We need a robot that sweeps and vacuums hard, dry indoor floors on its own: shopping centres, stations, warehouses. The customers are cleaning contractors who run the machines themselves and pay for every repair, so their cleaners must be able to change the bag, the filter and the main brush without tools. It should clean about 700 square metres an hour for 6 hours on a charge, and hold 10 litres of sweepings, say 3 kg. Plan on 3,000 a year, at a middle price for this class.

The sites are tight. Keep it under 650 mm wide with its brushes and under 750 mm high, so that people can see over it, and let it turn round on the spot in a 1 m aisle. Two people lift it into a van, so 60 kg at most. There are ramps of up to 8 degrees. It must hold itself there if the power dies, and it must not drive down a staircase. People walk around it all day, so it needs a stop button that cuts every drive. It charges itself at our existing dock, which has two contacts 72 mm apart and 232 mm above the floor and gives 54.6 V at up to 24 A.

We're a sheet-metal and assembly shop. We have no welders, and there's no money for press tools.

**Design reasoning**

## What the sites ask of it

Loaded, I plan for 55 kg: 52 kg of robot and 3 kg of sweepings. On an 8 degree ramp that pulls back with 55 × 9.81 × sin 8° = 75 N. Six hours at an average of 300 W ask 1.8 kWh. For the area, a 550 mm path at 0.5 m/s gives 0.55 × 0.5 × 3,600 = 990 m² an hour, which leaves over a quarter for overlap and turns.

## Turning in a 1 m aisle

The two drive wheels stand near the middle, and the robot steers by their difference in speed. The farthest points are the side brushes, centred 287 mm ahead of the axle and 175 mm out, with a radius of 100. They sweep a radius of √(287² + 175²) + 100 = 436 mm, so the robot turns in 872 mm.

A steered front wheel with a fixed axle 100 mm from the tail would need only one drive motor. The same brushes would then swing at about 606 mm, and the robot would need 1.2 m.

## Keeping the tyres on the floor

Five wheels on a rigid frame would let a dip unload the drive tyres. So each drive wheel sits on a rocker, 50 mm ahead of its pivot, with a castor behind. A third castor carries the front. Driving forwards, the castor touches 108 mm behind the pivot, and the tyre takes 108 / 158 = 68% of the pivot's load. In reverse the castor swings round and the share falls to 55%, so the dock belongs on level floor.

The rockers swing 8 degrees each way, between rubber buffers. They are milled from 24 mm aluminium, as each must locate an axle, a pivot and a castor stem. Both turn on one 16 mm steel shaft. Of the tyre's 140 N, 36 N only carry the wheel itself. The other 104 N act 77 mm outside the hanger and the castor's 50 N 13 mm outside it, so the shaft sees (104 × 77 + 50 × 13) / 402 = 22 MPa at rest.

## Driving, holding and stopping

The wheels are bought 165 mm hub motors of 5.5 N·m, with no gearbox or chain to service. The ramp asks 75 × 0.0825 / 2 = 3.1 N·m of each, before rolling drag. A spring-applied brake of 5 N·m on each motor closes when its current fails. The two hold 2 × 5 / 0.0825 = 121 N, against 75.

Four drop sensors look for edges. The front one leads the castor's contact by 94 mm. On the level the brakes alone stop 55 kg from 0.5 m/s in 57 mm, so the controller caps the robot at that speed everywhere, as the cameras may miss an edge.

## Sweeping 550 mm inside a 650 mm limit

A roller 550 mm long would do the width alone, but its bearings, belt and guards take 48.5 mm at each end. That makes 647 mm before any outer cover, and it still leaves dirt along walls. So the roller is 355 mm long, and two 200 mm side brushes bring in the edges. Of its motor's 0.9 N·m, each side brush is allowed 0.6, or 6 N at the bristle tips.

A 65 W motor of 0.2 N·m drives the roller through a 20:40 toothed belt, for 1,500 rpm and about 0.4 N·m. The hood trails from pivots ahead of the roller, so a sill lifts it. It rests on the rod of a self-locking 150 N actuator, which carries about 84 N by estimate and sets the brush's depth. A rear wiper, laid on the floor by its own weight, gathers what is left.

## The battery below, the bag on top

The dock's 54.6 V suits 13 lithium cells in series: 46.8 V × 40.5 Ah = 1.9 kWh, in an 11 kg pack. It lies on the tray. On the upper shelf it would stand 148 mm higher and raise the centre of mass by 11 / 52 × 148 = 31 mm. The bag is what people reach for, so it goes above, under a hinged lid.

Air runs from a slot in the hood through a 40 mm hose into the bag, then through a pleated filter, a plenum under the shelf, the fan and a foam-lined muffler, and out at the rear. The 400 W fan can pull 25 kPa. On the box's 240 × 236 mm mouth that would be 1,400 N if the hose blocked. A relief valve opens at 8 kPa and limits it to about 450 N. Whether the ribbed ABS takes that, the flat cover above all, has still to be worked out.

## A frame without welds

The tray is 3 mm steel. Four posts, a shelf and a top plate are 1.5 mm. All are laser-cut, bent and bolted through clinch nuts, so they need neither welders nor press tools, and a bent piece can be replaced alone.

At 3,000 a year I expect the covers to repay moulds. They are mostly ABS, 2.5 to 3 mm thick, with lugs and bosses moulded in. Vacuum-formed covers need cheaper tools, but every lug would be a glued extra. The bumper and the front shell are tougher PC-ABS. The hood has one section along its length and carries screw ports, so it is an aluminium extrusion.

## Stopping for people

The button has two channels. One feeds the contactor and the relay behind the wheels, fan, brushes and lift; the other feeds the brakes. The bumper slides 8 mm against two springs with a preload of about 2 × 8 N and presses two switches. It is a feeler and no crash buffer. The robot rolls on after a touch, so its push on a trapped leg must be measured and its speed near people set by that.

## Cables

The battery's heavy cables stay short, between it and the electronics behind it, and most signal cables run on the left. Rubber grommets line their holes in the tray, shelf and top plate. The cables to the rockers and the hood hang slack. At the controller, leads of different duty need different plugs, which aren't in the model yet. Left and right leads of one kind can still be swapped, so a test after assembly trips each in turn.

## Building it and looking after it

The rockers, shaft and hanger go onto the tray as one unit, then the roller deck, bumper, battery and electronics. Shelf, bag box, fan and muffler drop in as a finished module. The top plate and band follow, and every lead to the controller is plugged in before the front and sides close.

For the bag, a push on the lid's nose trips a latch that lifts it; two pinch latches free the box's cover. The filter lies under the bag's grid and stands half out of its well for the fingers. For the roller, the left skirt pulls off its magnets, two thumb screws free the end plate, and the brush slides out sideways.

## Check against the brief

- **Width and height:** met, 550 mm over the bristles and 656 mm.
- **Turning in 1 m:** met, 872 mm.
- **Mass:** met, about 52 kg.
- **Lifting by two people:** missed. The skirts pull off and the bumper slides, so the frame needs four bolted grips, which the model doesn't have. Each would carry 52 × 9.81 / 4 = 128 N at rest, best taken by the four posts. How hands reach these through the side panels and the front shell, clear of the hose and the light boards, has to be worked out.
- **10 litres:** to be tested. A bag 240 mm tall would hold only 9.9, so it is 244: 206 × 204 × 242 mm inside, less its round corners, is 10.1. Its inlet opens about 155 mm up, so whether dirt packs above that must be tried.
- **6 hours:** to be tested. At an average of 300 W the battery lasts 1,895 / 300 = 6.3 h, but the fan at its full 400 W would empty it in under 5, so the controller throttles it to keep that average. An aged pack, at 80% of its capacity, lasts only 1,895 × 0.8 / 300 = 5.1 h, so the average must fall to 253 W or the pack must grow.
- **700 m² an hour:** to be tested; 990 before overlap, turns and slowing near people or downhill.
- **8 degree ramp:** met for torque and for holding without power. Grip and the ramp's crest are to be tested.
- **Staircases:** to be tested on the level, where 57 mm of braking from 0.5 m/s leaves 37 mm, or 74 ms, for sensor and brakes to act. Such braking asks a grip of 121 / (2 × 140) = 0.43; if the tyres slip on dust, the speed cap must come down. To be tested down a ramp too: at 8 degrees the brakes alone would need about 150 mm from 0.5 m/s, more than the sensor's 94 mm lead, so downhill the controller holds 0.2 m/s. In 74 ms without motor or brake the slope adds 9.81 × sin 8° × 0.074 = 0.1 m/s, and the robot then needs 0.25 × 0.074 + ½ × 55 × 0.3² / (121 − 75) = 0.072 m in all, which leaves only 94 − 72 = 22 mm. Until that is tested, an edge at a ramp's foot must be barred on the map. Missed in reverse: the one rear sensor stands in the middle, and an edge slanting by over 45 degrees reaches a castor first. Each rear castor needs its own sensor behind it.
- **Stop button:** met, it cuts every drive.
- **Dock:** met for the contacts, at 72 mm and 232 mm, and for the charging input, fused at 30 A against 24. The pack's maker must confirm that it takes 24 A, and backing onto the dock is to be tested.
- **Tool-free changes:** met for bag, filter and roller. The wiper needs a key for two screws.
- **No welds or press tools:** met.
- **Price:** not costed. Parts, moulds and the hood's die need quotes, and the buyer must say whether there is money for such tools.

Two trade-offs remain. The brow above the display stands 12 mm ahead of the bumper, which would never feel a flat wall, nor a child or a seated person who is touched up there first. So a soft contact strip, 8 mm thick, is glued along the brow and stops the robot. It reaches 175 mm to each side, where the bumper leads the brow by more than its own 8 mm of travel. The robot rolls on after that touch too, so its push must also be measured at that height. And the battery comes out to the rear only after the rear cover and the electronics rack, which costs the owner time.

Don't release it before the grips and the rear castors' drop sensors are in, the push is measured at bumper and brow, and the sums and tests still open above, the staircase first, are passed.

design.py (build123d, millimetres) builds the pieces and their assembly, and ends with product, the parts list, where each made piece names the folder of its shop programs. Its other words: bodies: what moves as one, the first standing still; joins: how the copies of a body hold; joints: a tree, each at 0 in the pose drawn; stops: copies that meet at the end of a range; couples: gears, screws, belts and cables; followers: pushed along until they touch; rolls: how it runs on the floor; springs: their two ends; cables: drawn only; order: each copy with the way it comes from, and how far; show: about six seconds of the product at work; along: threaded on before the wire is fixed; slings: cloth or cord fast to two bodies; carries: the load of its use; yearly: how many are made in a year; spec: the ratings, loads, sizes and flows of such a product; drives: what moves each axis. Part 1 of 5:

FILE: design.py
"""Autonomous commercial floor sweeper. x points to the rear, the robot's left side is -y."""

import functools
import math

from build123d import *


SIDES = (-1, 1)  # left, right
WALL, THIN, RIB = 3, 2.5, 1.5  # covers, small mouldings, ribs
DRAFT = 1
SEAM = 0.5  # between covers
GLUE = 0.1  # bond line
CLEAR = {2: 2.4, 3: 3.4, 4: 4.5, 5: 5.5, 6: 6.6, 10: 10.5}  # clearance holes
CLINCH = {3: (4.2, 6.3, 1.5), 4: (5.4, 7.9, 2), 5: (6.4, 8.7, 2), 6: (8.7, 11, 4)}  # clinch nuts: hole, body, height
BOSS_D, PILOT, BOSS_CLEAR = 7, 2.8, 3.8  # for tapping screws 3.5

# Outlines in plan: front x, front corner radius, half width in front, rear x, rear corner radius, half width behind
BOW_FRONT = 1700
BOW_REAR = 370
HALF = 243
REAR = (295, 90, HALF)
BASE = (-353, 95, HALF, *REAR)
BUMPER = (*BASE[:2], HALF - 0.2, *REAR[:2], HALF + 6)  # its sides open to the rear for draft
CROWN = (-374, 157, HALF, REAR[0] - 6, *REAR[1:])
FLANK = 9  # side panels and band lie this far inside the skirts
PANEL_Y = HALF - FLANK

# Bumper and skirts; profiles are (inset, z)
SKIRT_Z, WAIST_Z, REAR_SKIRT_Z = 27, 126, 43
SKIRT = [(6, SKIRT_Z), (0, 42), (0, 110), (6.5, WAIST_Z)]
GROOVE_Z, GROOVE_W, GROOVE_DEEP, GROOVE_END = 74, 5, 1.5, 11
BUMPER_X, BUMPER_TRAVEL, SKIRT_END_X = -238, 8, 177
SKIRT_X = BUMPER_X + BUMPER_TRAVEL + 1
CHIN_W, CHIN_Z = 38, 22
LUG_W, LUG_PAD = 22, 9
SKIRT_NOTCH_Y, SKIRT_NOTCH_Z = (184, 230), 62  # the wiper's guide rollers rise into the rear skirt

# Each side skirt is a hatch: pegs locate it, magnets hold it, and ribs lead a kick into three tabs of the tray; places are (x, z)
TAB_Y, TAB_LOW, SHORT_TAB_LOW = 232.5, 50, 91  # the belt guard comes off under the right front tab
FRONT_TAB, MIDDLE_ROOT, MIDDLE_TAB, REAR_TAB, ROLLER_WAY_Z = (-226, -192), (-112, -70), (-80, -50), (128, 162), 98  # the roller comes out under the middle tab's root
SKIRT_MAGNETS, SKIRT_PEGS, SKIRT_RIBS_X = [(-209, 101), (-65, 62), (145, 95)], [(-209, 116), (145, 116)], (-196, -53, 132)
MAGNET_D, MAGNET_T, PEG_D = 15, 3, 4

# Front shell: z, front x, corner radius
FACE = [(124, -338.5, 103), (158, -338, 104), (192, -337.5, 106), (226, -337, 108), (260, -336.5, 110), (294, -336, 112), (328, -335.5, 114),
        (362, -335, 116), (396, -334.5, 117.5), (430, -335, 119), (464, -339.5, 124), (498, -349, 134), (532, -361, 146), (566, -374, 158)]
FACE_HALF, FACE_REAR = 228.6, (286, 81, 232.6)  # the cheeks open to the rear for draft
BAND_Z, TRIM_Z, TRIM_X, LAP = 532, 161, -233, 12
TRIM = [((-346.5, 88.5, 236.5), WAIST_Z), ((-344, 96, 234.5), 146), ((-343.2, 100, 233.8), 155), ((-341.2, 106, 231.8), TRIM_Z)]
DISPLAY_W, DISPLAY_H, DISPLAY_Z, DISPLAY_R = 300, 172, 322, 14
SLOT_W, SLOT_H, SLOT_Z, SLOT_FLARE, LENS_D, LENS_Z = 94, 26, 466, 7, 10, 509
CORNER_ANGLE = 47  # the corner facets and sensors look this far off straight ahead
FACET = [(166, 346.5), (474, 340.5)]  # z, distance from the z axis
EYE_Z, EYE_OUT, EYE_ALONG, EYE_W, EYE_H = 498, 337, 91, 48, 31

# Side panels, light strips and pods
LEAN, EDGE_X, PANEL_TOP, PANEL_END_X = 20, -51, 545, 205  # the slanted edge passes EDGE_X at the band
BEVEL_W, BEVEL_DEEP = 10, 1.8  # along that edge
FLARE = [(6.5, WAIST_Z), (FLANK, 150), (FLANK, 560)]
STRIP_AT, STRIP_L, STRIP_W, STRIP_BEVEL, STRIP_SCREWS = (-58, 372), 288, 12, 1.2, 312
POD_AT, POD_LEAN, POD_H = (126, 424), 35.5, 24
POD_FOOT, POD_TOP = (144, 41), (98, 28)
POD_SCREWS, POD_CABLE_Y, POD_BRACKET_T, POD_BRACKET_SCREWS = 86, 11, 2, [(-11, -6), (11, -6)]
POD_CAMERA, POD_CAMERA_SCREWS, POD_CAMERA_UP, POD_CAMERA_BACK = (70, 14, 11), 50, 11.5, 14.2  # its back lies so far up and behind the window's foot

# Band, lid and turret
CREASE_Z, DECK_Z, STEP_Z, STEP_X = 548, 565, 552, (-66, -40)
BAND = [(FLANK + 1.4, BAND_Z), (FLANK, CREASE_Z), (FLANK + 30, 576)]
BROW_T, BROW_Y, BROW_LEAD = 8, 175, (-362.8, 70, 540)  # a soft contact strip along the band's front, and where its lead leaves it
DOME, DOME_BLEND = [(FLANK, CREASE_Z), (FLANK + 30, 576), (FLANK + 74, 589), (FLANK + 118, 593)], (50, 180, 300)
LID_Z, LID_GAP, LID_END_X = 593, 2, 172.5
LID_STEP_X, LID_STEP_H = 141, 4.5  # the seam steps up at the lid's rear corners
ARCH = [(STEP_Z, 275, 76, 229), (562, 268, 72, 220), (572, 257, 66, 207), (581, 243, 58, 188), (587.5, 229, 50, 163), (591, 217, 42, 136), (LID_Z, 205, 34, 108)]  # z, rear x, corner, half width
HINGE_X, HINGE_Z, HINGE_Y, LID_OPEN = 178.5, 585, 85, 80
ARCH_X = HINGE_X + (LID_END_X - HINGE_X) * math.cos(math.radians(LID_OPEN)) + (LID_Z - HINGE_Z) * math.sin(math.radians(LID_OPEN))  # the open lid's edge meets the arch
HINGE_SEAT_Z = HINGE_Z - 5.5
LATCH_X, LATCH_D, LATCH_L, LATCH_OUT, LATCH_PRESS, LATCH_THROW = -322, 10, 40, 2.5, 1.8, 14  # a push on the lid's nose makes this latch lift it
LID_PRESS = math.degrees(LATCH_PRESS / (HINGE_X - LATCH_X))
OVAL_R, OVAL_Z, STOP_X, TURRET_X, NECK_X = 52.5, 595, 38, 145, 155
BOWL_D, BOWL_FLOOR_D, BOWL_Z = 82, 44, 574
RING_Z, NECK_D, NECK_TOP_D, CAP_Z, CAP_D, HEIGHT = 601, 69, 60, 638, 101, 656
RING_GROOVE_R, TURRET_CHIN, TURRET_CHIN_X = 33, (20, 26, 6), 113

# Frame
TRAY_Z, TRAY_T = WAIST_Z + WALL, 3
TRAY_TOP = TRAY_Z + TRAY_T
SHELF_Z, SHEET_T, BRACKET_T = 278, 1.5, 2.5
SHELF_TOP = SHELF_Z + SHEET_T
TOP_Z = 527
TOP_TOP = TOP_Z + SHEET_T
BACK_X = 252  # outer face of the tabs that take the rear cover
POST_X, POST_Y, POST_W, POST_LEG, POST_PITCH, POST_SCREW_Y = (-183, 160), 188, 40, 28, 18, 205
both = lambda *spots: [(x, s * y) for x, y in spots for s in SIDES]
PANEL_FEET, PANEL_LUGS = both((-161, 216), (110, 212)), both((-10, 212), (115, 212))
FACE_LOW_LUGS, FACE_TOP_LUGS, TRIM_LUGS, REAR_SKIRT_LUGS = both((-321, 72)), both((-330, 100)), both((-319, 132)), both((236, 135))
BAND_SCREWS = both((-240, 175), (50, 190), (222, 125))
OVAL_SCREWS, ARCH_SCREWS = both((88, 34), (122, 41)), both((200, 150))
OVAL_SEAT_Z, ARCH_SEAT_Z = 581, 565
LID_SCREWS = [(x, s * HINGE_Y + v) for s in SIDES for x in (118, 148) for v in (-14, 14)]
LID_PADS, LID_RIBS_Y = both((-312, 100)), (HINGE_Y - 14, HINGE_Y + 14)
LANYARD_BOSSES, EYE_T = both((-20, LID_RIBS_Y[1])), 0.8

# Rear cover and screen
REAR_SCREWS = [(s * 85, z) for z in (160, 508) for s in SIDES]
CONTACT_Y, CONTACT_Z, CONTACT_SEAT_X, MAIN_SWITCH_Z = 36, 232, 294, 172
VENT_Z, VENT_W, VENT_PITCH, VENT_SLOTS = 325, 90, 9, 7
CONTACT_LUG_T = 1
LCD_X, LCD_SCREWS = -316, [(s * 120, DISPLAY_Z + v * 104) for s in SIDES for v in SIDES]

# Bumper guides
GUIDE_Y, GUIDE_Z, GUIDE_BOSS_X, GUIDE_L = 95, 104, -335, 30
BEAM_X = GUIDE_BOSS_X + GUIDE_L  # rear face of the beam's tabs
BEAM_T, BUMP_STOPS_Y, BUMP_SWITCH_Y = 3, (15, 111), 40  # a stop lies on each side of each switch
BUMP_RIB_X = -320.9  # presses the lever in by 6 of its 7
GUIDE_BORE, GUIDE_BUSH_L = 8.4, 4  # short and loose, so that a blow on one corner swings the bumper and doesn't jam it
LEVER_ANGLE, LEVER_L = 27, 18

# Bag box
BOX_X, BOX_L, BOX_W, BOX_TOP, BOX_R = -152, 240, 236, 565, 22
BOX_Z, RIM_W, BEAD = SHELF_TOP + 1.6, 6, 1.2
PINCH_W, PINCH_LOW, PINCH_TOP, EAR_WINDOW, EAR_W, BARB = 30, 544, 585, 10, 15, 1.2  # the cover's pinch latches, and the rim's ears that they catch under
GASKET_T, GASKET_GAP = 2, 1.6  # rubber, as cut and as squeezed
COVER_GASKET_T, COVER_GAP = 4, 2.8  # soft skinned foam, 15 kPa at a quarter; only the rim's bead presses it, so about 35 N shut the cover
FILTER, FILTER_BAND, FILTER_GAP, FILTER_PORT = (130, 90, 20), 3, 2.2, (116, 76, 8)  # its foam band, free and squeezed; the opening under it
FILTER_WELL, FILTER_BAND_H = 10, 4  # the filter stands half out of its well, so that fingers can pinch it
GRID_Z, GRID_PITCH, GRID_BARS, GRID_H = 316, 26, 9, 8  # the bag stands on this
STOP_BOSS_D = 7  # the screws bear on these, not on the gaskets
VALVE_X, VALVE_D = -14, 22
INLET_Z, HOSE_Y, HOSE_D, HOSE_BORE, HOSE_BEND = 490, 196, 46, 40, 41
SPIGOT_L, SPIGOT_LIP, SPIGOT_PITCH, HOSE_SEAT, CUFF_GRIP = 18, 18, 66, 22, 16
THROAT_L, THROAT_W, THROAT_H, THROAT_PITCH = 150, 36, 18, 172
BOX_SCREWS, PLENUM_SCREWS = both((BOX_X - 55, 57), (BOX_X + 55, 57)), both((-15, 57), (120, 57))
PLENUM_X, PLENUM_W, PLENUM_H = (-222, 126), 100, 30

# Fan and muffler
FAN_X, FAN_D, FAN_H, FAN_INLET, RING_T, RING_NOSE = 75, 100, 92, 40, 6, 60
RING_SQUEEZE = 0.7
FAN_Z = SHELF_TOP + RING_T - RING_SQUEEZE
MUFFLER_X, MUFFLER_W, MUFFLER_SCREWS = (8, 263), 140, both((35, 77), (225, 77))
MUFFLER_H = FAN_H + 2 * (RING_T - RING_SQUEEZE) + THIN
OUTLET, SEAL_W, FOAM_T, SEAL_GAP = (92, 62), 12, 10, 7.4
OUTLET_X = MUFFLER_X[1] - (VENT_Z - SHELF_TOP) * math.tan(math.radians(DRAFT))

# Each arm is a rocker with a drive wheel ahead of its pivot and a castor behind it. The body stands on the two pivots and the front castor, and all five wheels
# keep their share on any floor: about 140 N a tyre. The pivot lies low, so a newton of thrust changes a tyre's load by less than 0.1 N.
AXLE_X, WHEEL_D, WHEEL_W, WHEEL_Y = 12, 165, 45, 204
AXLE_Z, AXLE_D, AXLE_FLATS, AXLE_END_Y = WHEEL_D / 2, 16, 12, 124
BRAKE_D, BRAKE_L = 76, 24
ARM_Y, ARM_W, ARM_PIVOT, ARM_TOP, ARM_BOSS_R = 140, 24, (62, 48), 97, 15
ARM_SWING = 8  # each way; the foot and the crest of an 8 degree ramp ask 6.7
ARM_FOOT_Z = AXLE_Z - AXLE_FLATS / 2 + 0.3  # the cap bears on the shaft, not on the arm
CLAMP_PITCH, CLAMP_T = 34, 6
SHAFT_D, PIVOT_BUSH = 16, (18, 12, 24)  # the bush's outside, length and flange
HANGER_Y, HANGER_L, SHAFT_END_Y = ARM_Y - ARM_W / 2 - 1.1, 68, ARM_Y + ARM_W / 2 + 1.2  # the bushes' flanges lie between hanger, arm and washer
HANGER_SCREWS = both(*((ARM_PIVOT[0] + u * 22, 108) for u in SIDES))
BUFFER_D, BUFFER_H, BUFFER_R = 20, 25, 3
WHEEL_COVER_R, WHEEL_COVER_Y, WHEEL_COVER_EAR = 97, (172.5, 230.5), (91, 188)
BUMPER_SPRING = dict(wire=1, outer=13, active_coils=7, free_length=36, fitted_length=GUIDE_L - BEAM_T - 1)
BUSH_BORE, BUSH_D, BUSH_L, BUSH_FLANGE = 8, 10, 7.5, 15
PIN_HOLE = 6.1  # a shoulder screw's thread passes, and its shoulder seats

# Castors
CASTORS, CASTOR_H, CASTOR_D, CASTOR_TRAIL, STEM_D, STEM_L = [(-250, 0), *both((147, ARM_Y))], 70, 50, 23, 10, 15
CASTOR_FEET = both((-20, 52), (20, 52))
CASTOR_FOOT_Z = TRAY_Z - TRAY_T  # the front one's bracket stands under the deck hanger

# Side brushes, which sweep 550 wide; heights along the tilted axis
BRUSH_AT, BRUSH_TILT, BRUSH_R, TUFTS, TUFT_D = (-275, 175), 2, 100, 12, 2.4
HUB_D, HUB_Z, HUB_TOP, GEAR_FACE_Z, GEAR_PCD, GEAR_SHAFT_L = 76, 24, 37, 44, 29, 20
TUFT_ROOT, TUFT_SLOPE, TUFT_BEND, TUFT_HOLE = (33, 31), 30, 50, 2.5
BRUSH_WEB_X, BRUSH_FEET = 25, both((39, 11))  # from the brush's centre

ROLLER_X, ROLLER_Z, ROLLER_D, ROLLER_L, TUBE_D, TUBE_BORE = -135, 40, 80, 355, 50, 44
HOOD_HALF, HOOD_Y, HOOD_TOP, PLATE_T, GUARD_Y = 50, 193, 90, 3, 226
UPPER_PORTS, LOWER_PORTS = [(-37, 34), (37, 34)], [(-43.5, -11), (43.5, -11)]  # from the roller's axis
HOOD_PORTS, DOWEL_D, DOWEL_L, DOWEL_IN = UPPER_PORTS + LOWER_PORTS, 4, 16, 10  # the idler plate hangs on two dowels under two thumb screws, and comes off with its bearing and plug
GUARD_SCREWS, IDLER_GUARD_TOP = {True: [(34, 5), (-15, 37)], False: [(32, 0), (-32, 0)]}, 14  # on the driven end or not
HOUSING_SCREWS = [(20 * math.cos(a), 20 * math.sin(a)) for a in (k * math.tau / 3 + math.pi / 2 for k in range(3))]
HOUSING_D, HOUSING_L, BEARING_SEAT = 52, 11, (28, 8, 23)  # a 6001 bearing's outside and width, and the lip that stops it
PLUG_L, PLUG_FLANGE, PLUG_PLAY, PIN_Y = 28, 3, 0.2, 171
BELT_PITCH, BELT_W, BELT_SPAN, BELT_ANGLE, BELT_Y, PULLEY_TEETH = 3, 9, 78.92, 14, 206, (20, 40)  # 83 teeth
MOTOR_AT = (-BELT_SPAN * math.cos(math.radians(BELT_ANGLE)), BELT_SPAN * math.sin(math.radians(BELT_ANGLE)))
MOTOR_D, MOTOR_L, MOTOR_PITCH = 42, 85, 22
DECK_PIVOT, DECK_LIFT, YOKE_Y = (-255, 98), 10, 100  # the deck trails: whatever it meets lifts it off the actuator's rod
YOKE_Z, YOKE_SCREWS = (38, 73), both((46, 86), (65, 86))  # screws at (z, y)
LIFT_X, LIFT_Y, LIFT_Z, LIFT_STROKE, LIFT_PITCH = -203, 72, 54, 8.5, 28
LIFT_PRESS, DECK_PRESS = 1.5, 2
DECK_HANGER_SCREWS = both((-268, 82), (-220, 82))
FLAP_T, FLAP_Z, FLAP_STRIP, FLAP_SCREWS_Y = 2, 29, (356, 14), (-160, 0, 160)
REAR_FLAP, FRONT_FLAP = [(188, 2)], [(120, 7), (126, 12.5), (192, 12.5)]  # lower edges, (y, z); the side brushes sweep in under the front flap's ends

WIPER_X, WIPER_R, WIPER_Y, WIPER_TOP, WIPER_LOW, WING_X, BLADE_T, BLADE_LOW = 255, 384, 228, 38, 15, 95, 3, 0
WIPER_SCREWS, GUIDE_ROLLERS = both((234, 70)), both((217, 205))
WIPER_T, WIPER_WEB_X, WIPER_TONGUE = 2, 83, 160  # its arm trails from the rockers' shaft, and its weight presses the blade on the floor
WIPER_DROP, WIPER_RISE = 2.5, 7.5  # degrees: 8 down and 25 up at the blade
WIPER_POST_X, WIPER_POST_D, WIPER_POST_L, WIPER_NECK = 205, 14, 97.5, (10, 28)  # the neck's ends stop the arm

# Electrics
BATTERY, BATTERY_STUDS, BATTERY_SCREWS = (190, 266, 103), both((-104, 80)), both((104, 80))  # with the rack off, it slides out to the rear
BATTERY_FOOT, BATTERY_FORK = 6, 9.8
CONTROLLER_AT, CONTROLLER, CONTROLLER_PITCH, STANDOFF_H, BOARD_T = (-240, 0), (100, 150), (90, 140), 12, 1.6
LED_BOARD = (324, 12)
RACK_X, RACK_L, RACK_Y, RACK_TOP, RACK_SCREWS = 171, 102, 163, TRAY_TOP + 16, both((135, 177), (203, 177))
UNITS = {  # case, screw pitch along y, places
    "Wheel driver": ((97, 132, 31), 144, [(RACK_X, -76)]),
    "Contactor": ((46, 42, 58), 54, [(RACK_X - 15, 48)]),
    "Fuse holder": ((70, 26, 28), 38, [(RACK_X, 118)]),
    "Charge guard": ((36, 42, 24), 54, [(RACK_X + 31, 48)]),
    "Computer": ((130, 72, 46), 84, [(75, -135)]),
    "Converter 24 V": ((74, 64, 32), 76, [(40, 135)]),
    "Converter 12 V": ((74, 64, 32), 76, [(130, 135)])}
SPEAKER_AT, SPEAKER_PITCH = (-215, -132), 48
CAMERA_X, CAMERA_PITCH, SENSOR_T, SENSOR_PITCH = -312, 45, 12, 20
LIDAR_PITCH, TURRET_WEB_X, TURRET_SCREWS = 24, 206, both((220, 30), (220, 90))
BEAM_SCREWS, SWITCH_X = both((-292, 14), (-292, 112)), -302.7
DROP_SENSORS, DROP_SENSOR = [(-321, 0), *both((-247, 210)), (266, 0)], (16, 18, 14)  # ahead of the front castor, ahead of each tyre, and behind
GROMMET_D = 20
FRONT_GROMMET, BRAKE_GROMMET, REAR_GROMMET = (-262, 125), (-45, 158), (110, 22)
TRAY_GROMMETS, SHELF_GROMMETS, TOP_GROMMETS = both(FRONT_GROMMET, BRAKE_GROMMET, REAR_GROMMET), [(-70, -160), (195, 115), (-14, 150)], [(75, 0)]
SOCKETS = {  # on the controller board
    "left brush": (-28, -64), "speaker": (-14, -64), "left light": (0, -64), "computer": (14, -64), "stop": (29, -64),
    "right brush": (-28, 64), "right light": (-14, 64), "coil": (0, 64), "supply": (22, 62),
    "left brake": (-42, -34), "front drop": (-42, -4), "rear drop": (-42, 10), "brow": (-42, 25), "right brake": (-42, 40),
    "left bumper": (42, -50), "left drop": (42, -36), "lift": (42, -22), "driver": (42, -8), "roller": (42, 20), "right drop": (42, 36), "right bumper": (42, 50)}
LED_SOCKET = 140  # along the LED board


# ---------------------------------------------------------------- shapes that many pieces use
CUT, KEEP = Mode.SUBTRACT, Mode.INTERSECT
UP, DOWN, FORE, AFT = (0, 0, 1), (0, 0, -1), (-1, 0, 0), (1, 0, 0)
STANDING = (Align.CENTER, Align.CENTER, Align.MIN)
HANGING = (Align.CENTER, Align.CENTER, Align.MAX)
FAR = 700
sin, cos, tan = (lambda a, f=f: f(math.radians(a)) for f in (math.sin, math.cos, math.tan))


def block(x0=-FAR, x1=FAR, y0=-FAR, y1=FAR, z0=-FAR, z1=FAR):
    (x0, x1), (y0, y1), (z0, z1) = sorted((x0, x1)), sorted((y0, y1)), sorted((z0, z1))
    return Solid.make_box(x1 - x0, y1 - y0, z1 - z0, Plane((x0, y0, z0)))


def rod(at, way, d, length, draft=0):
    """A pin from at along way; with draft it grows that way."""
    seat = Plane(at, z_dir=way)
    return Solid.make_cone(d / 2, d / 2 + length * tan(draft), length, seat) if draft else Solid.make_cylinder(d / 2, length, seat)


def outline(points, plane=Plane.XY):
    """A face through (u, v) or (u, v, corner radius)."""
    face = Face(Wire.make_polygon([p[:2] for p in points]))
    for u, v, r in (p for p in points if len(p) > 2):
        face = face.fillet_2d(r, [min(face.vertices(), key=lambda c: math.hypot(c.X - u, c.Y - v))])
    return plane * face


def across(points, y0=-FAR, y1=FAR):
    """An outline of (x, z) carried from y0 to y1."""
    return Solid.extrude(outline(points, Plane.XZ.offset(-y0)), (0, y1 - y0, 0))


def turned(points):
    """An outline of (radius, z) turned about z."""
    return Solid.revolve(outline(points, Plane.XZ), 360, Axis.Z)


def oblong(length, width, radius, plane):
    return outline([(u * length / 2, v * width / 2, radius) for u, v in ((1, 1), (-1, 1), (-1, -1), (1, -1))], plane)


def tub(length, width, radius, height, plane=Plane.XY, draft=DRAFT):
    """A rounded block on plane that narrows as it rises."""
    less = height * tan(draft)
    return Solid.make_loft([oblong(length - 2 * e, width - 2 * e, radius - e, plane.offset(h)).outer_wire() for e, h in ((0, 0), (less, height))], True)


def slot(length, width, z):
    """A round-ended outline along y."""
    with BuildSketch(Plane.XY.offset(z)) as shape:
        SlotOverall(length, width, rotation=90)
    return shape.sketch.face()


def rib(start, end, way, height, tip=RIB - 0.3):
    """A rib whose free edge runs from start to end; it thickens along way."""
    a, b, up = Vector(start), Vector(end), Vector(way)
    along = (b - a).normalized()
    side, grow = along.cross(up), height * tan(0.6)
    ring = lambda e, h: Wire.make_polygon([p + along * u * e + side * v * (tip / 2 + e) + up * h for p, u, v in ((a, -1, -1), (b, 1, -1), (b, 1, 1), (a, -1, 1))])
    return Solid.make_loft([ring(0, 0), ring(grow, height)], True)


def plan(sizes, z, inset=0):
    """The robot's outline at height z: bowed front and rear, round corners, straight sides."""
    xf, rf, wf, xr, rr, wr = sizes
    ends = []
    for x, r, w, bow, way in ((xf, rf, wf, BOW_FRONT, -1), (xr, rr, wr, BOW_REAR, 1)):
        turn = math.degrees(math.asin((w - r) / (bow - r)))
        ends.append((x - way * (bow - (bow - r) * cos(turn)), w - r, r - inset, turn, way, x - way * inset))
    (x0, y0, r0, *_), (x1, y1, r1, *_) = ends
    splay = math.degrees(math.atan2(y1 - y0, x1 - x0) + math.asin((r1 - r0) / math.hypot(x1 - x0, y1 - y0)))
    edges, sides = [], []
    for x, y, r, turn, way, tip in ends:
        last = 90 + way * splay
        spot = lambda a, s: Vector(x + way * r * cos(a), s * (y + r * sin(a)), z)
        edges.append(Edge.make_three_point_arc(spot(turn, way), (tip, 0, z), spot(turn, -way)))
        edges += [Edge.make_three_point_arc(spot(turn, s), spot((turn + last) / 2, s), spot(last, s)) for s in SIDES]
        sides.append([spot(last, s) for s in SIDES])
    return Wire(edges + [Edge.make_line(a, b) for a, b in zip(*sides)])


def thinned(profile, wall):
    """A profile of (inset, z), moved inward by wall; its ends keep their heights."""
    slopes = [math.atan2(b[0] - a[0], b[1] - a[1]) for a, b in zip(profile, profile[1:])]
    middle = [(e + wall * math.cos((p + q) / 2) / math.cos((p - q) / 2), z - wall * math.sin((p + q) / 2) / math.cos((p - q) / 2)) for (e, z), p, q in zip(profile[1:], slopes, slopes[1:])]
    first, last = ((e + wall / math.cos(a), z) for (e, z), a in ((profile[0], slopes[0]), (profile[-1], slopes[-1])))
    return [first, *middle, last]


def ringed(sizes, profile):
    return Solid.make_loft([plan(sizes, z, inset) for inset, z in profile], True)


def swept(sizes, profile, radii):
    """A profile of (inset, z), its corners blended, led round a plan and closed flat at both ends."""
    (e0, z0), (e1, z1) = profile[0], profile[-1]
    section = outline([profile[0], *((*p, r) for p, r in zip(profile[1:-1], radii)), profile[-1], (FAR, z1 + 1), (FAR, z0 - 1)])
    curves = [c for c in section.edges() if c.bounding_box().max.X < FAR - 1]
    faces = [Face(plan(sizes, z0, e0)), Face(plan(sizes, z1, e1))]
    for edge in plan(sizes, 0).edges():
        start, along = edge @ 0, edge % 0
        inward = Vector(UP).cross(along) * math.copysign(1, start.cross(along).Z)
        seat = Plane(start, inward, inward.cross(Vector(UP)))
        if edge.geom_type == GeomType.LINE:
            faces += [Face.extrude(seat * c, edge @ 1 - start) for c in curves]
        else:
            faces += [Face.revolve(seat * c, math.degrees(edge.length / edge.radius), Axis(edge.arc_center, along.cross(inward))) for c in curves]
    return Solid(Shell(faces)).fix()


# ---------------------------------------------------------------- the skin; with wall, the room inside it
@functools.cache
def skirt_skin(wall=0, sizes=BASE):
    (e0, z0), (e1, z1) = SKIRT[:2]
    profile = thinned([(e0 + (e0 - e1) * 10 / (z1 - z0), z0 - 10), *SKIRT[1:]], wall)
    profile[-1] = (profile[-1][0] + 0.4 * wall, WAIST_Z + wall)
    return swept(sizes, profile, (20 - wall, 20 - wall))


@functools.cache
def flank_skin(wall=0):
    rears = (REAR, REAR, CROWN[3:])  # the back leans in a little
    (e0, z0), *upper = thinned(FLARE, wall)
    return Solid.make_loft([plan((*BASE[:3], *rear), z, inset) for rear, (inset, z) in zip(rears, [(e0 - wall / 10, z0 - wall), *upper])], True)


@functools.cache
def trim_skin(wall=0):
    return Solid.make_loft([plan((*front, *REAR[:2], front[2] + 4.5), z, wall) for front, z in TRIM], True)


def corner_plane(side, out, z):
    """An upright plane that faces out of a front corner, at a distance from the z axis; its x runs to the robot's middle."""
    way = Vector(-cos(CORNER_ANGLE), side * sin(CORNER_ANGLE), 0)
    inward = Vector(-sin(CORNER_ANGLE), -side * cos(CORNER_ANGLE), 0)
    return Plane(way * out + inward * EYE_ALONG + Vector(0, 0, z), inward, way)


def eye_outline(plane, grow=0):
    w, h = EYE_W / 2 + grow, EYE_H / 2 + grow
    return outline([(w, 0, 6), (w - 7, h, 6), (7 - w, h, 6), (-w, 0, 6), (7 - w, -h, 6), (w - 7, -h, 6)], plane)


@functools.cache
def face_skin(wall=0, plain=False):
    """The black front, with a flat facet and a sensor pocket in each corner."""
    solid = Solid.make_loft([plan((x, r, FACE_HALF, *FACE_REAR), z, wall) for z, x, r in FACE])
    for s in () if plain else SIDES:
        (z0, out0), (z1, out1) = FACET
        ends = [corner_plane(s, out - wall, z) for z, out in ((z0 - wall, out0), (z1 + wall, out1))]
        facet = Solid.make_loft([Wire.make_polygon([p.from_local_coords((u, 0, w)) + Vector(0, 0, e * w) for u, w in ((-60, 0), (60, 0), (60, 20), (-60, 20))]) for p, e in zip(ends, (-0.8, 0.2))], True)
        floor = corner_plane(s, EYE_OUT - wall, EYE_Z)
        mouth = Plane(floor.origin + Vector(-30, s * 5, 0), floor.x_dir, floor.z_dir)
        solid = solid.cut(facet, Solid.make_loft([eye_outline(floor, 1 + wall).outer_wire(), eye_outline(mouth, 10 + wall).outer_wire()], True))
    return solid


def slant_x(z):
    return EDGE_X + (z - BAND_Z) * tan(LEAN)


def stepped(lift):
    """All that lies under the seam between band and lid, raised by lift."""
    return across([(-FAR, 0), (FAR, 0), (FAR, STEP_Z + lift), (STEP_X[1] + lift / 4, STEP_Z + lift), (STEP_X[0] + lift / 4, DECK_Z + lift), (-FAR, DECK_Z + lift)])


@functools.cache
def band_skin(wall=0):
    if not wall:
        return ringed(CROWN, BAND) & stepped(0)
    inner = thinned(BAND, wall)
    return ringed(CROWN, [(inner[0][0] - 0.1, BAND_Z - 5), (inner[0][0] + 0.25, CREASE_Z + 0.5), inner[2]]) & stepped(-wall)


@functools.cache
def lid_skin(wall=0):
    profile = thinned([*DOME, (CROWN[1] - 5, LID_Z)], wall)[:-1] + [(CROWN[1] - 5, LID_Z - wall)]
    return swept((*CROWN[:3], 500, *CROWN[1:3]), profile, [r - wall for r in DOME_BLEND])


@functools.cache
def arch_skin(wall=0):
    rows = [(z - wall * (k / (len(ARCH) - 1)) ** 0.5 - wall * (k == 0) / 3, x, r, w, wall * (1.25 - 0.18 * k)) for k, (z, x, r, w) in enumerate(ARCH)]
    return Solid.make_loft([plan((0, 60, w, x, r, w), z, inset) for z, x, r, w, inset in rows])


def groove(x0, x1, sizes=BASE):
    low, high = GROOVE_Z - GROOVE_W / 2, GROOVE_Z + GROOVE_W / 2
    return block(x0, x1, z0=low - 1, z1=high + 1) - ringed(sizes, [(-1, low - 1), (GROOVE_DEEP, low + 0.8), (GROOVE_DEEP, high - 0.8), (-1, high + 1)])


def lugs(spots, way, z, within):
    """Drafted lugs that reach from the wall (which lies along way) to a flat pad round each screw."""
    less = 31 * tan(0.6)
    lug = Solid.extrude(outline([(-9, -LUG_W / 2 + 1, 5), (60, -LUG_W / 2 - 1), (60, LUG_W / 2 + 1), (-9, LUG_W / 2 - 1, 5)]), (0, 0, WALL))
    lug = (lug & across([(-9, less), (22, 0), (60, 0), (60, WALL), (22, WALL), (-9, WALL - less)])).fuse(rod((0, 0, 0), UP, LUG_PAD, WALL))
    return [solid for x, y in spots for solid in (lug.moved(Plane((x, y, z), way, UP).location) & within).solids()]


def pilots(spots, z, within):
    """Cored holes for tapping screws, from z up to the wall."""
    return [rod((x, y, z), UP, PILOT, 30, -0.55) & within for x, y in spots]


def bores(spots, z0, z1, d):
    return [rod((x, y, z0), UP, d, z1 - z0) for x, y in spots]


def on_side(spots, side):
    return [p for p in spots if p[1] * side > 0]


def side_plane(side, at, lean):
    """On a side panel's face, z outward, x along something that leans back by lean."""
    return Plane((at[0], side * PANEL_Y, at[1]), Vector(sin(lean), 0, cos(lean)) * -side, (0, side, 0))


def strip_plane(side):
    return side_plane(side, STRIP_AT, LEAN)


def pod_plane(side):
    """Its y points to the pod's window, forward and down."""
    return side_plane(side, POD_AT, -POD_LEAN)


# ---------------------------------------------------------------- sheet metal
def bent(points, t, plane, w0, w1):
    """Sheet along a middle line on plane, from w0 to w1 across it; the inside radius is t."""
    line = [Vector(*p) for p in points]
    normals = [Vector(UP).cross((b - a).normalized()) for a, b in zip(line, line[1:])]
    faces = []
    for s in SIDES:
        side = [tuple(line[0] + normals[0] * s * t / 2)[:2]]
        for p, m, n in zip(line[1:], normals, normals[1:]):
            side.append((*tuple(p + (m + n) * (s * t / 2 / (1 + m.dot(n))))[:2], t if m.cross(n).Z * s > 0 else 2 * t))
        faces.append(side + [tuple(line[-1] + normals[-1] * s * t / 2)[:2]])
    return Solid.extrude(outline(faces[0] + faces[1][::-1], plane.offset(w0)), plane.z_dir * (w1 - w0))


def hat(t, crown_z, foot_z, leg, foot):
    """Middle line of a hat section."""
    return [(-foot, foot_z), (-leg, foot_z), (-leg, crown_z), (leg, crown_z), (leg, foot_z), (foot, foot_z)]


def flat(spots, z):
    return [(x, y, z) for x, y in spots]


def holes(points, way, d, t):
    """Through holes that start at points and run along way."""
    return [rod(Vector(p) - Vector(way) * 0.5, way, d, t + 1) for p in points]


def pair(pitch, x=0, y=0):
    return [(x, y + s * pitch / 2) for s in SIDES]


def unit_screws(*names):
    return [p for name in names for x, y in UNITS[name][2] for p in pair(UNITS[name][1], x, y)]


RACK_UNITS, SHELF_UNITS = list(UNITS)[:4], list(UNITS)[4:]
POST_H = TOP_Z - TRAY_TOP
POST_SCREWS = both(*((x + u * POST_PITCH / 2, POST_SCREW_Y) for x in POST_X for u in SIDES))
SHELF_SCREW_Z = SHELF_Z - 13
HINGE_PITCH = 25
DECK_HANGER_Y = YOKE_Y + 1.3
BRUSH_SCREWS = [(BRUSH_AT[0] + x, s * BRUSH_AT[1] + y) for s in SIDES for x, y in BRUSH_FEET]
CASTOR_SCREWS = [(CASTORS[0][0] + u, v) for u, v in CASTOR_FEET]
WHEEL_COVER_SCREWS = both(*((AXLE_X + u * WHEEL_COVER_EAR[0], WHEEL_COVER_EAR[1]) for u in SIDES))
BUFFER_REACH = ((TRAY_Z - BUFFER_H + BUFFER_R - ARM_PIVOT[1]) * cos(ARM_SWING) - (ARM_TOP + BUFFER_R - ARM_PIVOT[1])) / sin(ARM_SWING)  # the arm's top meets a buffer's edge at full swing
BUFFERS = both(*((ARM_PIVOT[0] + u * (BUFFER_REACH + BUFFER_R - BUFFER_D / 2), ARM_Y) for u in SIDES))
RACK_T = 2

NUTS = {  # self-clinching nuts of each sheet piece: thread, places on its face, the way that they stand
    "Tray": [(4, flat(PANEL_FEET + FACE_LOW_LUGS + TRIM_LUGS + REAR_SKIRT_LUGS + BEAM_SCREWS, TRAY_TOP), UP), (4, flat(RACK_SCREWS + WHEEL_COVER_SCREWS, TRAY_Z), DOWN),
             (5, flat(BRUSH_SCREWS, TRAY_TOP), UP), (5, flat(BATTERY_SCREWS, TRAY_Z), DOWN), (6, flat(BUFFERS, TRAY_TOP), UP)],
    "Post": [(5, [(u * POST_PITCH / 2, POST_SCREW_Y - POST_Y, z) for u in SIDES], way) for z, way in ((SHEET_T, UP), (POST_H - SHEET_T, DOWN))],
    "Shelf": [(4, flat(MUFFLER_SCREWS + unit_screws(*SHELF_UNITS), SHELF_Z), DOWN), (4, flat(PLENUM_SCREWS, SHELF_TOP), UP),
              *((5, [(x, s * (POST_Y - SHEET_T), SHELF_SCREW_Z) for x in POST_X], (0, -s, 0)) for s in SIDES)],
    "Top plate": [(4, flat(PANEL_LUGS + FACE_TOP_LUGS + BAND_SCREWS + TURRET_SCREWS, TOP_Z), DOWN), (4, [(BACK_X - SHEET_T, y, z) for y, z in REAR_SCREWS[2:]], FORE)],
    "Turret bracket": [(4, flat([p for s in SIDES for p in pair(HINGE_PITCH, HINGE_X + HINGE_PITCH / 2, s * HINGE_Y)], HINGE_SEAT_Z - 2), DOWN)],
    "Lid plate": [(4, flat(pair(HINGE_PITCH, HINGE_X - HINGE_PITCH / 2), -2), DOWN)],
    "Electronics tray": [(4, flat(unit_screws(*RACK_UNITS), RACK_TOP - RACK_T), DOWN), (4, [(BACK_X - RACK_T, y, z) for y, z in REAR_SCREWS[:2]], FORE)],
    "Wheel hanger": [(5, flat(HANGER_SCREWS, TRAY_Z - TRAY_T), DOWN)],
    "Deck hanger": [(5, flat(DECK_HANGER_SCREWS, TRAY_Z - TRAY_T), DOWN)],
    "Castor bracket": [(5, flat(CASTOR_FEET, CASTOR_FOOT_Z - BRACKET_T), DOWN)],
    "Wiper arm": [(5, flat(WIPER_SCREWS, WIPER_TOP + WIPER_T), UP)]}


def nut_holes(piece):
    return [h for size, points, way in NUTS[piece] for h in holes(points, -Vector(way), CLINCH[size][0], TRAY_T)]


SIDE_VIEW = Plane((0, 0, 0), (1, 0, 0), (0, -1, 0))


# ---------------------------------------------------------------- covers
def make_bumper():
    inside = skirt_skin(WALL / 2, BUMPER)
    with BuildPart() as bumper:
        add(skirt_skin(0, BUMPER))
        add(skirt_skin(WALL, BUMPER), mode=CUT)
        add(block(x1=BUMPER_X, z0=CHIN_Z, z1=WAIST_Z - 1), mode=KEEP)
        add([block(y0=s * CHIN_W / 2, y1=s * FAR, z1=SKIRT_Z) for s in SIDES], mode=CUT)
        add(groove(-FAR, BUMPER_X - GROOVE_END, BUMPER), mode=CUT)
        stop_x = BEAM_X - BEAM_T - BUMPER_TRAVEL
        for s in SIDES:  # guide boss, stop ribs and switch rib
            add(rod((GUIDE_BOSS_X, s * GUIDE_Y, GUIDE_Z), FORE, 13, 20, DRAFT) & inside)
            add(rod((GUIDE_BOSS_X, s * GUIDE_Y, GUIDE_Z), FORE, 7, 12), mode=CUT)
            add([rib((stop_x, s * y, GUIDE_Z - 9), (stop_x, s * y, GUIDE_Z + 9), FORE, 40, 1.8) & inside for y in BUMP_STOPS_Y])
            add(rib((BUMP_RIB_X, s * BUMP_SWITCH_Y, 106), (BUMP_RIB_X, s * BUMP_SWITCH_Y, 124), FORE, 40, 1.8) & inside)
    return bumper.part


def make_left_skirt():
    out, inside, back = (0, -1, 0), skirt_skin(WALL / 2), -TAB_Y - 0.2
    with BuildPart() as skirt:
        add(skirt_skin())
        add(skirt_skin(WALL), mode=CUT)
        add(across([(SKIRT_X, SKIRT_Z), (148, SKIRT_Z), (160, REAR_SKIRT_Z), (SKIRT_END_X, REAR_SKIRT_Z), (SKIRT_END_X, WAIST_Z), (SKIRT_X, WAIST_Z)], 0, -FAR), mode=KEEP)
        for x, z in SKIRT_MAGNETS:  # sockets, pegs and ribs
            add(rod((x, back, z), out, MAGNET_D + 2.6, 10, DRAFT) & inside)
            add([rod((x, -TAB_Y, z), out, MAGNET_D + GLUE, MAGNET_T), rod((x, back, z), out, MAGNET_D - 1.4, 10, -DRAFT) & skirt_skin(WALL)], mode=CUT)
        add([rod((x, TRAY_T + 1 - TAB_Y, z), out, PEG_D - 0.3, 14, 2) & inside for x, z in SKIRT_PEGS])
        add([rib((x, back, TAB_LOW - 6), (x, back, ROLLER_WAY_Z + 6), out, 10) & inside for x in SKIRT_RIBS_X])
        add(groove(SKIRT_X + GROOVE_END, SKIRT_END_X - GROOVE_END), mode=CUT)
    return skirt.part


def make_right_skirt():
    with BuildPart() as skirt:
        add(mirror(make_left_skirt(), Plane.XZ, mode=Mode.PRIVATE))
    return skirt.part


def make_rear_skirt():
    with BuildPart() as skirt:
        add(skirt_skin())
        add(skirt_skin(WALL), mode=CUT)
        add(block(SKIRT_END_X + SEAM, z0=REAR_SKIRT_Z), mode=KEEP)
        add(groove(SKIRT_END_X + GROOVE_END, FAR), mode=CUT)
        add(lugs(REAR_SKIRT_LUGS, AFT, WAIST_Z - WALL, skirt_skin(WALL / 2)))
        for x, y in REAR_SKIRT_LUGS:  # two gussets under each lug
            slope = across([(x - 4, WAIST_Z - 1), (x - 4, WAIST_Z - WALL), (x + 40, GROOVE_Z - 6), (x + 40, WAIST_Z - 1)]) & skirt_skin(WALL - 0.5)
            add([rib((x - 5, y + v, REAR_SKIRT_Z), (x - 5, y + v, WAIST_Z), AFT, 50) & slope for v in (-7.5, 7.5)])
        y0, y1 = SKIRT_NOTCH_Y
        for s in SIDES:
            extrude(outline([(s * y0, REAR_SKIRT_Z), (s * (y0 + 6), SKIRT_NOTCH_Z, 4), (s * (y1 - 6), SKIRT_NOTCH_Z, 4), (s * y1, REAR_SKIRT_Z)], Plane.YZ), FAR, dir=AFT, mode=CUT)
        add(bores(REAR_SKIRT_LUGS, WAIST_Z - WALL, WAIST_Z, CLEAR[4]), mode=CUT)
    return skirt.part


def trim_bounds():
    """Its ends narrow to the rear for draft"""
    nose, end, less = TRIM[0][0][0], TRIM_X - SEAM, 1.1
    return across([(nose - 1, WAIST_Z), (end, WAIST_Z + less), (end, TRIM_Z - less), (nose - 1, TRIM_Z)])


def make_front_trim():
    with BuildPart() as trim:
        add(trim_skin())
        add(trim_skin(THIN), mode=CUT)
        add(trim_bounds(), mode=KEEP)
        add(lugs(TRIM_LUGS, FORE, WAIST_Z, trim_skin(THIN / 2)))
        add(bores(TRIM_LUGS, WAIST_Z, TRAY_Z, CLEAR[4]), mode=CUT)
    return trim.part


def face_bounds():
    """The front shell seen from the side; its cheeks run on under the side panels."""
    low, high = TRAY_TOP + 0.3, BAND_Z - SEAM
    return across([(-FAR, WAIST_Z), (-300, WAIST_Z), (-300, low), (slant_x(low) + LAP, low), (slant_x(high) + LAP, high), (-FAR, high)])


def display_room(grow):
    return Solid.extrude(oblong(DISPLAY_W + 2 * grow, DISPLAY_H + 2 * grow, DISPLAY_R + grow, Plane.YZ.offset(-300).shift_origin((-300, 0, DISPLAY_Z))), (-60, 0, 0))


def slot_bevel():
    mouth = Plane((FACE[0][1] + 3.5, 0, SLOT_Z), (0, 1, 0), FORE)
    return Solid.make_loft([oblong(SLOT_W + 2 * e, SLOT_H + 2 * e, 9 + e, mouth.offset(h)).outer_wire() for e, h in ((-0.5, 0), (SLOT_FLARE, 12))], True)


def make_front_shell():
    inside = face_skin(WALL / 2, True)
    with BuildPart() as shell:
        add(face_skin())
        add(face_skin(WALL), mode=CUT)
        add(face_bounds(), mode=KEEP)
        add([block(y0=s * (FACE_LOW_LUGS[1][1] + 20), y1=s * FAR, z1=TRAY_Z + 0.3) for s in SIDES], mode=CUT)
        add(display_room(0), mode=CUT)
        with BuildSketch(Plane.YZ.offset(-320)):  # depth camera and colour camera
            with Locations((0, SLOT_Z)):
                RectangleRounded(SLOT_W, SLOT_H, 9)
            with Locations((0, LENS_Z)):
                Circle(LENS_D / 2)
        extrude(amount=-50, mode=CUT)
        add(slot_bevel(), mode=CUT)
        for s in SIDES:  # the corner sensors look through these
            add(rod(corner_plane(s, EYE_OUT, EYE_Z).origin + Vector(20, 0, 0), FORE, 14, 30), mode=CUT)
        add(lugs(FACE_LOW_LUGS, FORE, WAIST_Z, inside) + lugs(FACE_TOP_LUGS, FORE, TOP_TOP, inside))
        add(bores(FACE_LOW_LUGS, WAIST_Z, TRAY_Z, CLEAR[4]) + bores(FACE_TOP_LUGS, TOP_TOP, BAND_Z, CLEAR[4]), mode=CUT)
        for y, z in LCD_SCREWS:
            add(rod((LCD_X, y, z), FORE, BOSS_D, 25, 0.6) & inside)
            add(rod((LCD_X, y, z), FORE, PILOT, 11), mode=CUT)
    return shell.part


def make_display_window():
    with BuildPart() as window:
        add(face_skin(0.4, True) & display_room(-0.3))
        add(face_skin(WALL + GLUE, True) & display_room(6))  # glue flange
        add(face_skin(WALL + 1.4, True), mode=CUT)
    return window.part


def make_corner_window():
    with BuildPart() as window:
        extrude(eye_outline(Plane.XY), 2, dir=UP)
    return window.part


def panel_bounds(side, grow=0, end=PANEL_END_X):
    return across([(TRIM_X, WAIST_Z), (end, WAIST_Z), (end, PANEL_TOP + grow), (slant_x(PANEL_TOP) - grow, PANEL_TOP + grow, 10), (slant_x(TRIM_Z) - grow, TRIM_Z, 36), (TRIM_X, TRIM_Z)], 0, side * FAR)


def panel_bevel():
    def edge(grow, y):
        x, z = lambda z: slant_x(z) + grow / cos(LEAN), TRIM_Z - grow
        return outline([(-FAR, z), (x(z), z, 36 + grow), (x(HEIGHT), HEIGHT), (-FAR, HEIGHT)], Plane.XZ.offset(y)).outer_wire()
    return Solid.make_loft([edge(BEVEL_W * k, PANEL_Y + BEVEL_DEEP * (k - 1)) for k in (-0.2, 1.5)], True)


def make_left_panel():
    low, high, inside = on_side(PANEL_FEET, -1), on_side(PANEL_LUGS, -1), flank_skin(WALL / 2)
    with BuildPart() as panel:
        add(flank_skin())
        add(flank_skin(WALL), mode=CUT)
        add(panel_bounds(-1), mode=KEEP)
        add(panel_bevel(), mode=CUT)
        add(lugs(low, (0, -1, 0), WAIST_Z, inside) + lugs(high, (0, -1, 0), TOP_TOP, inside))
        add(bores(low, WAIST_Z, TRAY_Z, CLEAR[4]) + bores(high, TOP_TOP, BAND_Z, CLEAR[4]), mode=CUT)
        with BuildSketch(strip_plane(-1)):
            RectangleRounded(STRIP_L + 0.6, STRIP_W + 0.6, 4.3)
        extrude(amount=-WALL, mode=CUT)
        add(tub(STRIP_L, STRIP_W, 4, 2 * STRIP_BEVEL, strip_plane(-1).offset(-STRIP_BEVEL), -60), mode=CUT)  # the bevel round the strip
        for u in SIDES:  # bosses of the LED board
            tip = strip_plane(-1).from_local_coords((u * STRIP_SCREWS / 2, 0, -WALL - 9))
            add(rod(tip, (0, -1, 0), BOSS_D, 10, DRAFT))
            add(rod(tip, (0, -1, 0), PILOT, 9.5), mode=CUT)
        with BuildSketch(pod_plane(-1)):  # screws and cable of the pod
            with GridLocations(POD_SCREWS, 0, 2, 1):
                Circle(BOSS_CLEAR / 2)
            with Locations(*POD_BRACKET_SCREWS):
                Circle(CLEAR[3] / 2)
            with Locations((0, POD_CABLE_Y)):
                Circle(6)
        extrude(amount=-WALL, mode=CUT)
    return panel.part


def make_right_panel():
    with BuildPart() as panel:
        add(mirror(make_left_panel(), Plane.XZ, mode=Mode.PRIVATE))
    return panel.part


def make_light_strip():
    """Its origin lies in the panel's face."""
    back = Plane.XY.offset(-WALL - GLUE - RIB)
    with BuildPart() as strip:
        extrude(oblong(STRIP_L + 8, STRIP_W + 10, 6, back), RIB, dir=UP)  # glue flange
        add(tub(STRIP_L, STRIP_W, 4, WALL + RIB + 1.3, back, 2))
        fillet(strip.edges().group_by(Axis.Z)[-1], 1.5)
        add(tub(STRIP_L - 4, STRIP_W - 4, 2, WALL + 0.8, back, 2), mode=CUT)
    return strip.part

def pod_skin(wall=0):
    (l0, w0), (l1, w1) = POD_FOOT, POD_TOP
    grow = 1 if wall else 0
    rows = [(l0 + 2 * grow - 2.8 * wall, w0 + grow / 2 - 2 * wall, -grow), (l1 - 0.8 * wall, w1 - 1.5 * wall, POD_H - wall)]
    solid = Solid.make_loft([oblong(l, w, 5 - wall, Plane.XY.offset(z)).outer_wire() for l, w, z in rows], True)
    return solid.fillet(4 - wall, solid.edges().group_by(Axis.Z)[-1])


def pod_window_plane():
    """The slanted side of the pod that looks forward and down; its y runs up the slope."""
    return Plane((0, POD_FOOT[1] / 2, 0), (-1, 0, 0), (0, POD_H, (POD_FOOT[1] - POD_TOP[1]) / 2))


def pod_window_outline(plane, grow=0):
    return outline([(-62 - 9 * grow, 0.6 - 8 * grow), (62 + 9 * grow, 0.6 - 8 * grow), (45 + grow, 19.5 + grow, 3), (-45 - grow, 19.5 + grow, 3)], plane)


def make_pod():
    with BuildPart() as pod:
        add(pod_skin())
        add(pod_skin(THIN), mode=CUT)
        extrude(pod_window_outline(pod_window_plane().offset(1), 0.15), 4, dir=-pod_window_plane().z_dir, mode=CUT)
        for u in SIDES:
            add(rod((u * POD_SCREWS / 2, 0, 0), UP, BOSS_D, POD_H, DRAFT) & pod_skin(THIN / 2))
            add(pilots([(u * POD_SCREWS / 2, 0)], 0, block(z1=POD_H - THIN + 0.5)), mode=CUT)
    return pod.part


def make_pod_window():
    with BuildPart() as window:
        extrude(pod_window_outline(Plane.XY), 2, dir=UP)
    return window.part


def pod_camera_plane():
    """The camera's back; z looks out through the window."""
    window = pod_window_plane()
    return Plane(window.from_local_coords((0, POD_CAMERA_UP, -POD_CAMERA_BACK)), window.x_dir, window.z_dir)


POD_CAMERA_SEATS = [(u * POD_CAMERA_SCREWS / 2, 0, -POD_BRACKET_T) for u in SIDES]


def make_pod_bracket():
    t, seat, half = POD_BRACKET_T, pod_camera_plane(), 18
    top = seat.from_local_coords((0, 1.5, -t / 2))
    knee = top - seat.y_dir * ((top.Z - t / 2) / seat.y_dir.Z)
    with BuildPart() as bracket:
        with BuildSketch(seat):
            with Locations((0, 1)):
                RectangleRounded(POD_CAMERA_SCREWS + 12, 11, 2)
            with Locations((0, -5)):  # reliefs
                Rectangle(2 * (half + t), 9, mode=CUT)
        extrude(amount=-t)
        add(bent([(POD_BRACKET_SCREWS[0][1] - 7, t / 2), (knee.Y, knee.Z), (top.Y, top.Z)], t, Plane.YZ, -half, half))
        add(holes([seat.from_local_coords(p) for p in POD_CAMERA_SEATS], seat.z_dir, CLEAR[3], t) + holes(flat(POD_BRACKET_SCREWS, 0), UP, 3, t), mode=CUT)
    return bracket.part


def rear_pads(wall):
    """The hollow pad of the charging contacts; the wells of the screws, and the sunk louvre that the muffler's seal presses on."""
    pad = tub(2 * CONTACT_Y + 56 - 2 * wall, 56 - 2 * wall, 20 - wall, 24 - wall, Plane((CONTACT_SEAT_X - 24, 0, CONTACT_Z), (0, 1, 0), AFT), 12)
    floor = Plane((OUTLET_X + SEAL_GAP + WALL - wall, 0, VENT_Z), (0, 1, 0), (cos(DRAFT), 0, sin(DRAFT)))
    louvre = tub(*(size + 2 * (SEAL_W + wall) for size in OUTLET), 8 + SEAL_W + wall, 20, floor, -12)
    return pad, [louvre, *(rod((BACK_X + WALL - wall, y, z), AFT, 10 + 2 * wall, 35, 2) for y, z in REAR_SCREWS)]


@functools.cache
def rear_skin(wall=0):
    pad, wells = rear_pads(wall)
    return flank_skin(wall).fuse(pad).cut(*wells)


def make_rear_cover():
    with BuildPart() as cover:
        add(rear_skin())
        add(rear_skin(WALL), mode=CUT)
        add(block(PANEL_END_X + SEAM, z1=PANEL_TOP), mode=KEEP)
        add(lugs(REAR_SKIRT_LUGS, AFT, WAIST_Z, flank_skin(WALL / 2)))
        add(bores(REAR_SKIRT_LUGS, WAIST_Z, TRAY_Z, CLEAR[4]), mode=CUT)
        with BuildSketch(Plane.YZ.offset(BACK_X - 1)):
            with Locations(*REAR_SCREWS):
                Circle(CLEAR[4] / 2)
            with Locations((-CONTACT_Y, CONTACT_Z), (CONTACT_Y, CONTACT_Z)):
                Circle(CLEAR[6] / 2)
            with Locations((0, MAIN_SWITCH_Z)):
                Circle(18)
            with Locations((0, VENT_Z)), GridLocations(0, VENT_PITCH, 1, VENT_SLOTS):
                SlotOverall(VENT_W, 5)
        extrude(amount=50, mode=CUT)
    return cover.part


def band_wells(wall):
    """Wells that reach down to the top plate, and posts that reach up to the top panel and the arch."""
    wells = [rod((x, y, TOP_TOP + WALL - wall), UP, 10 + 2 * wall, 45, 2) for x, y in BAND_SCREWS]
    posts = [rod((x, y, z - wall), DOWN, 14 - 2 * wall, z - wall - CREASE_Z, 2) for spots, z in ((OVAL_SCREWS, OVAL_SEAT_Z), (ARCH_SCREWS, ARCH_SEAT_Z)) for x, y in spots]
    return wells, posts


@functools.cache
def band_body(wall=0):
    wells, posts = band_wells(wall)
    return band_skin(wall).cut(*wells).fuse(*posts)


def band_openings():
    """For the bag box, the stop button, the turret bracket, and a key to the screws of the side panels and the front shell"""
    box = oblong(BOX_L + 28, BOX_W + 2 * (RIM_W + EAR_W + 1.5), BOX_R + 8, Plane((BOX_X, 0, BAND_Z)))
    turret = outline([(116, -26, 4), (180, -26), (180, -111, 4), (210, -111, 4), (210, 111, 4), (180, 111, 4), (180, 26), (116, 26, 4)], Plane.XY.offset(BAND_Z))
    return [Solid.extrude(f, (0, 0, 40)) for f in (box, turret)] + bores([(STOP_X, 0)], BAND_Z, DECK_Z, 36) + bores(PANEL_LUGS + FACE_TOP_LUGS, CREASE_Z, DECK_Z, 9)
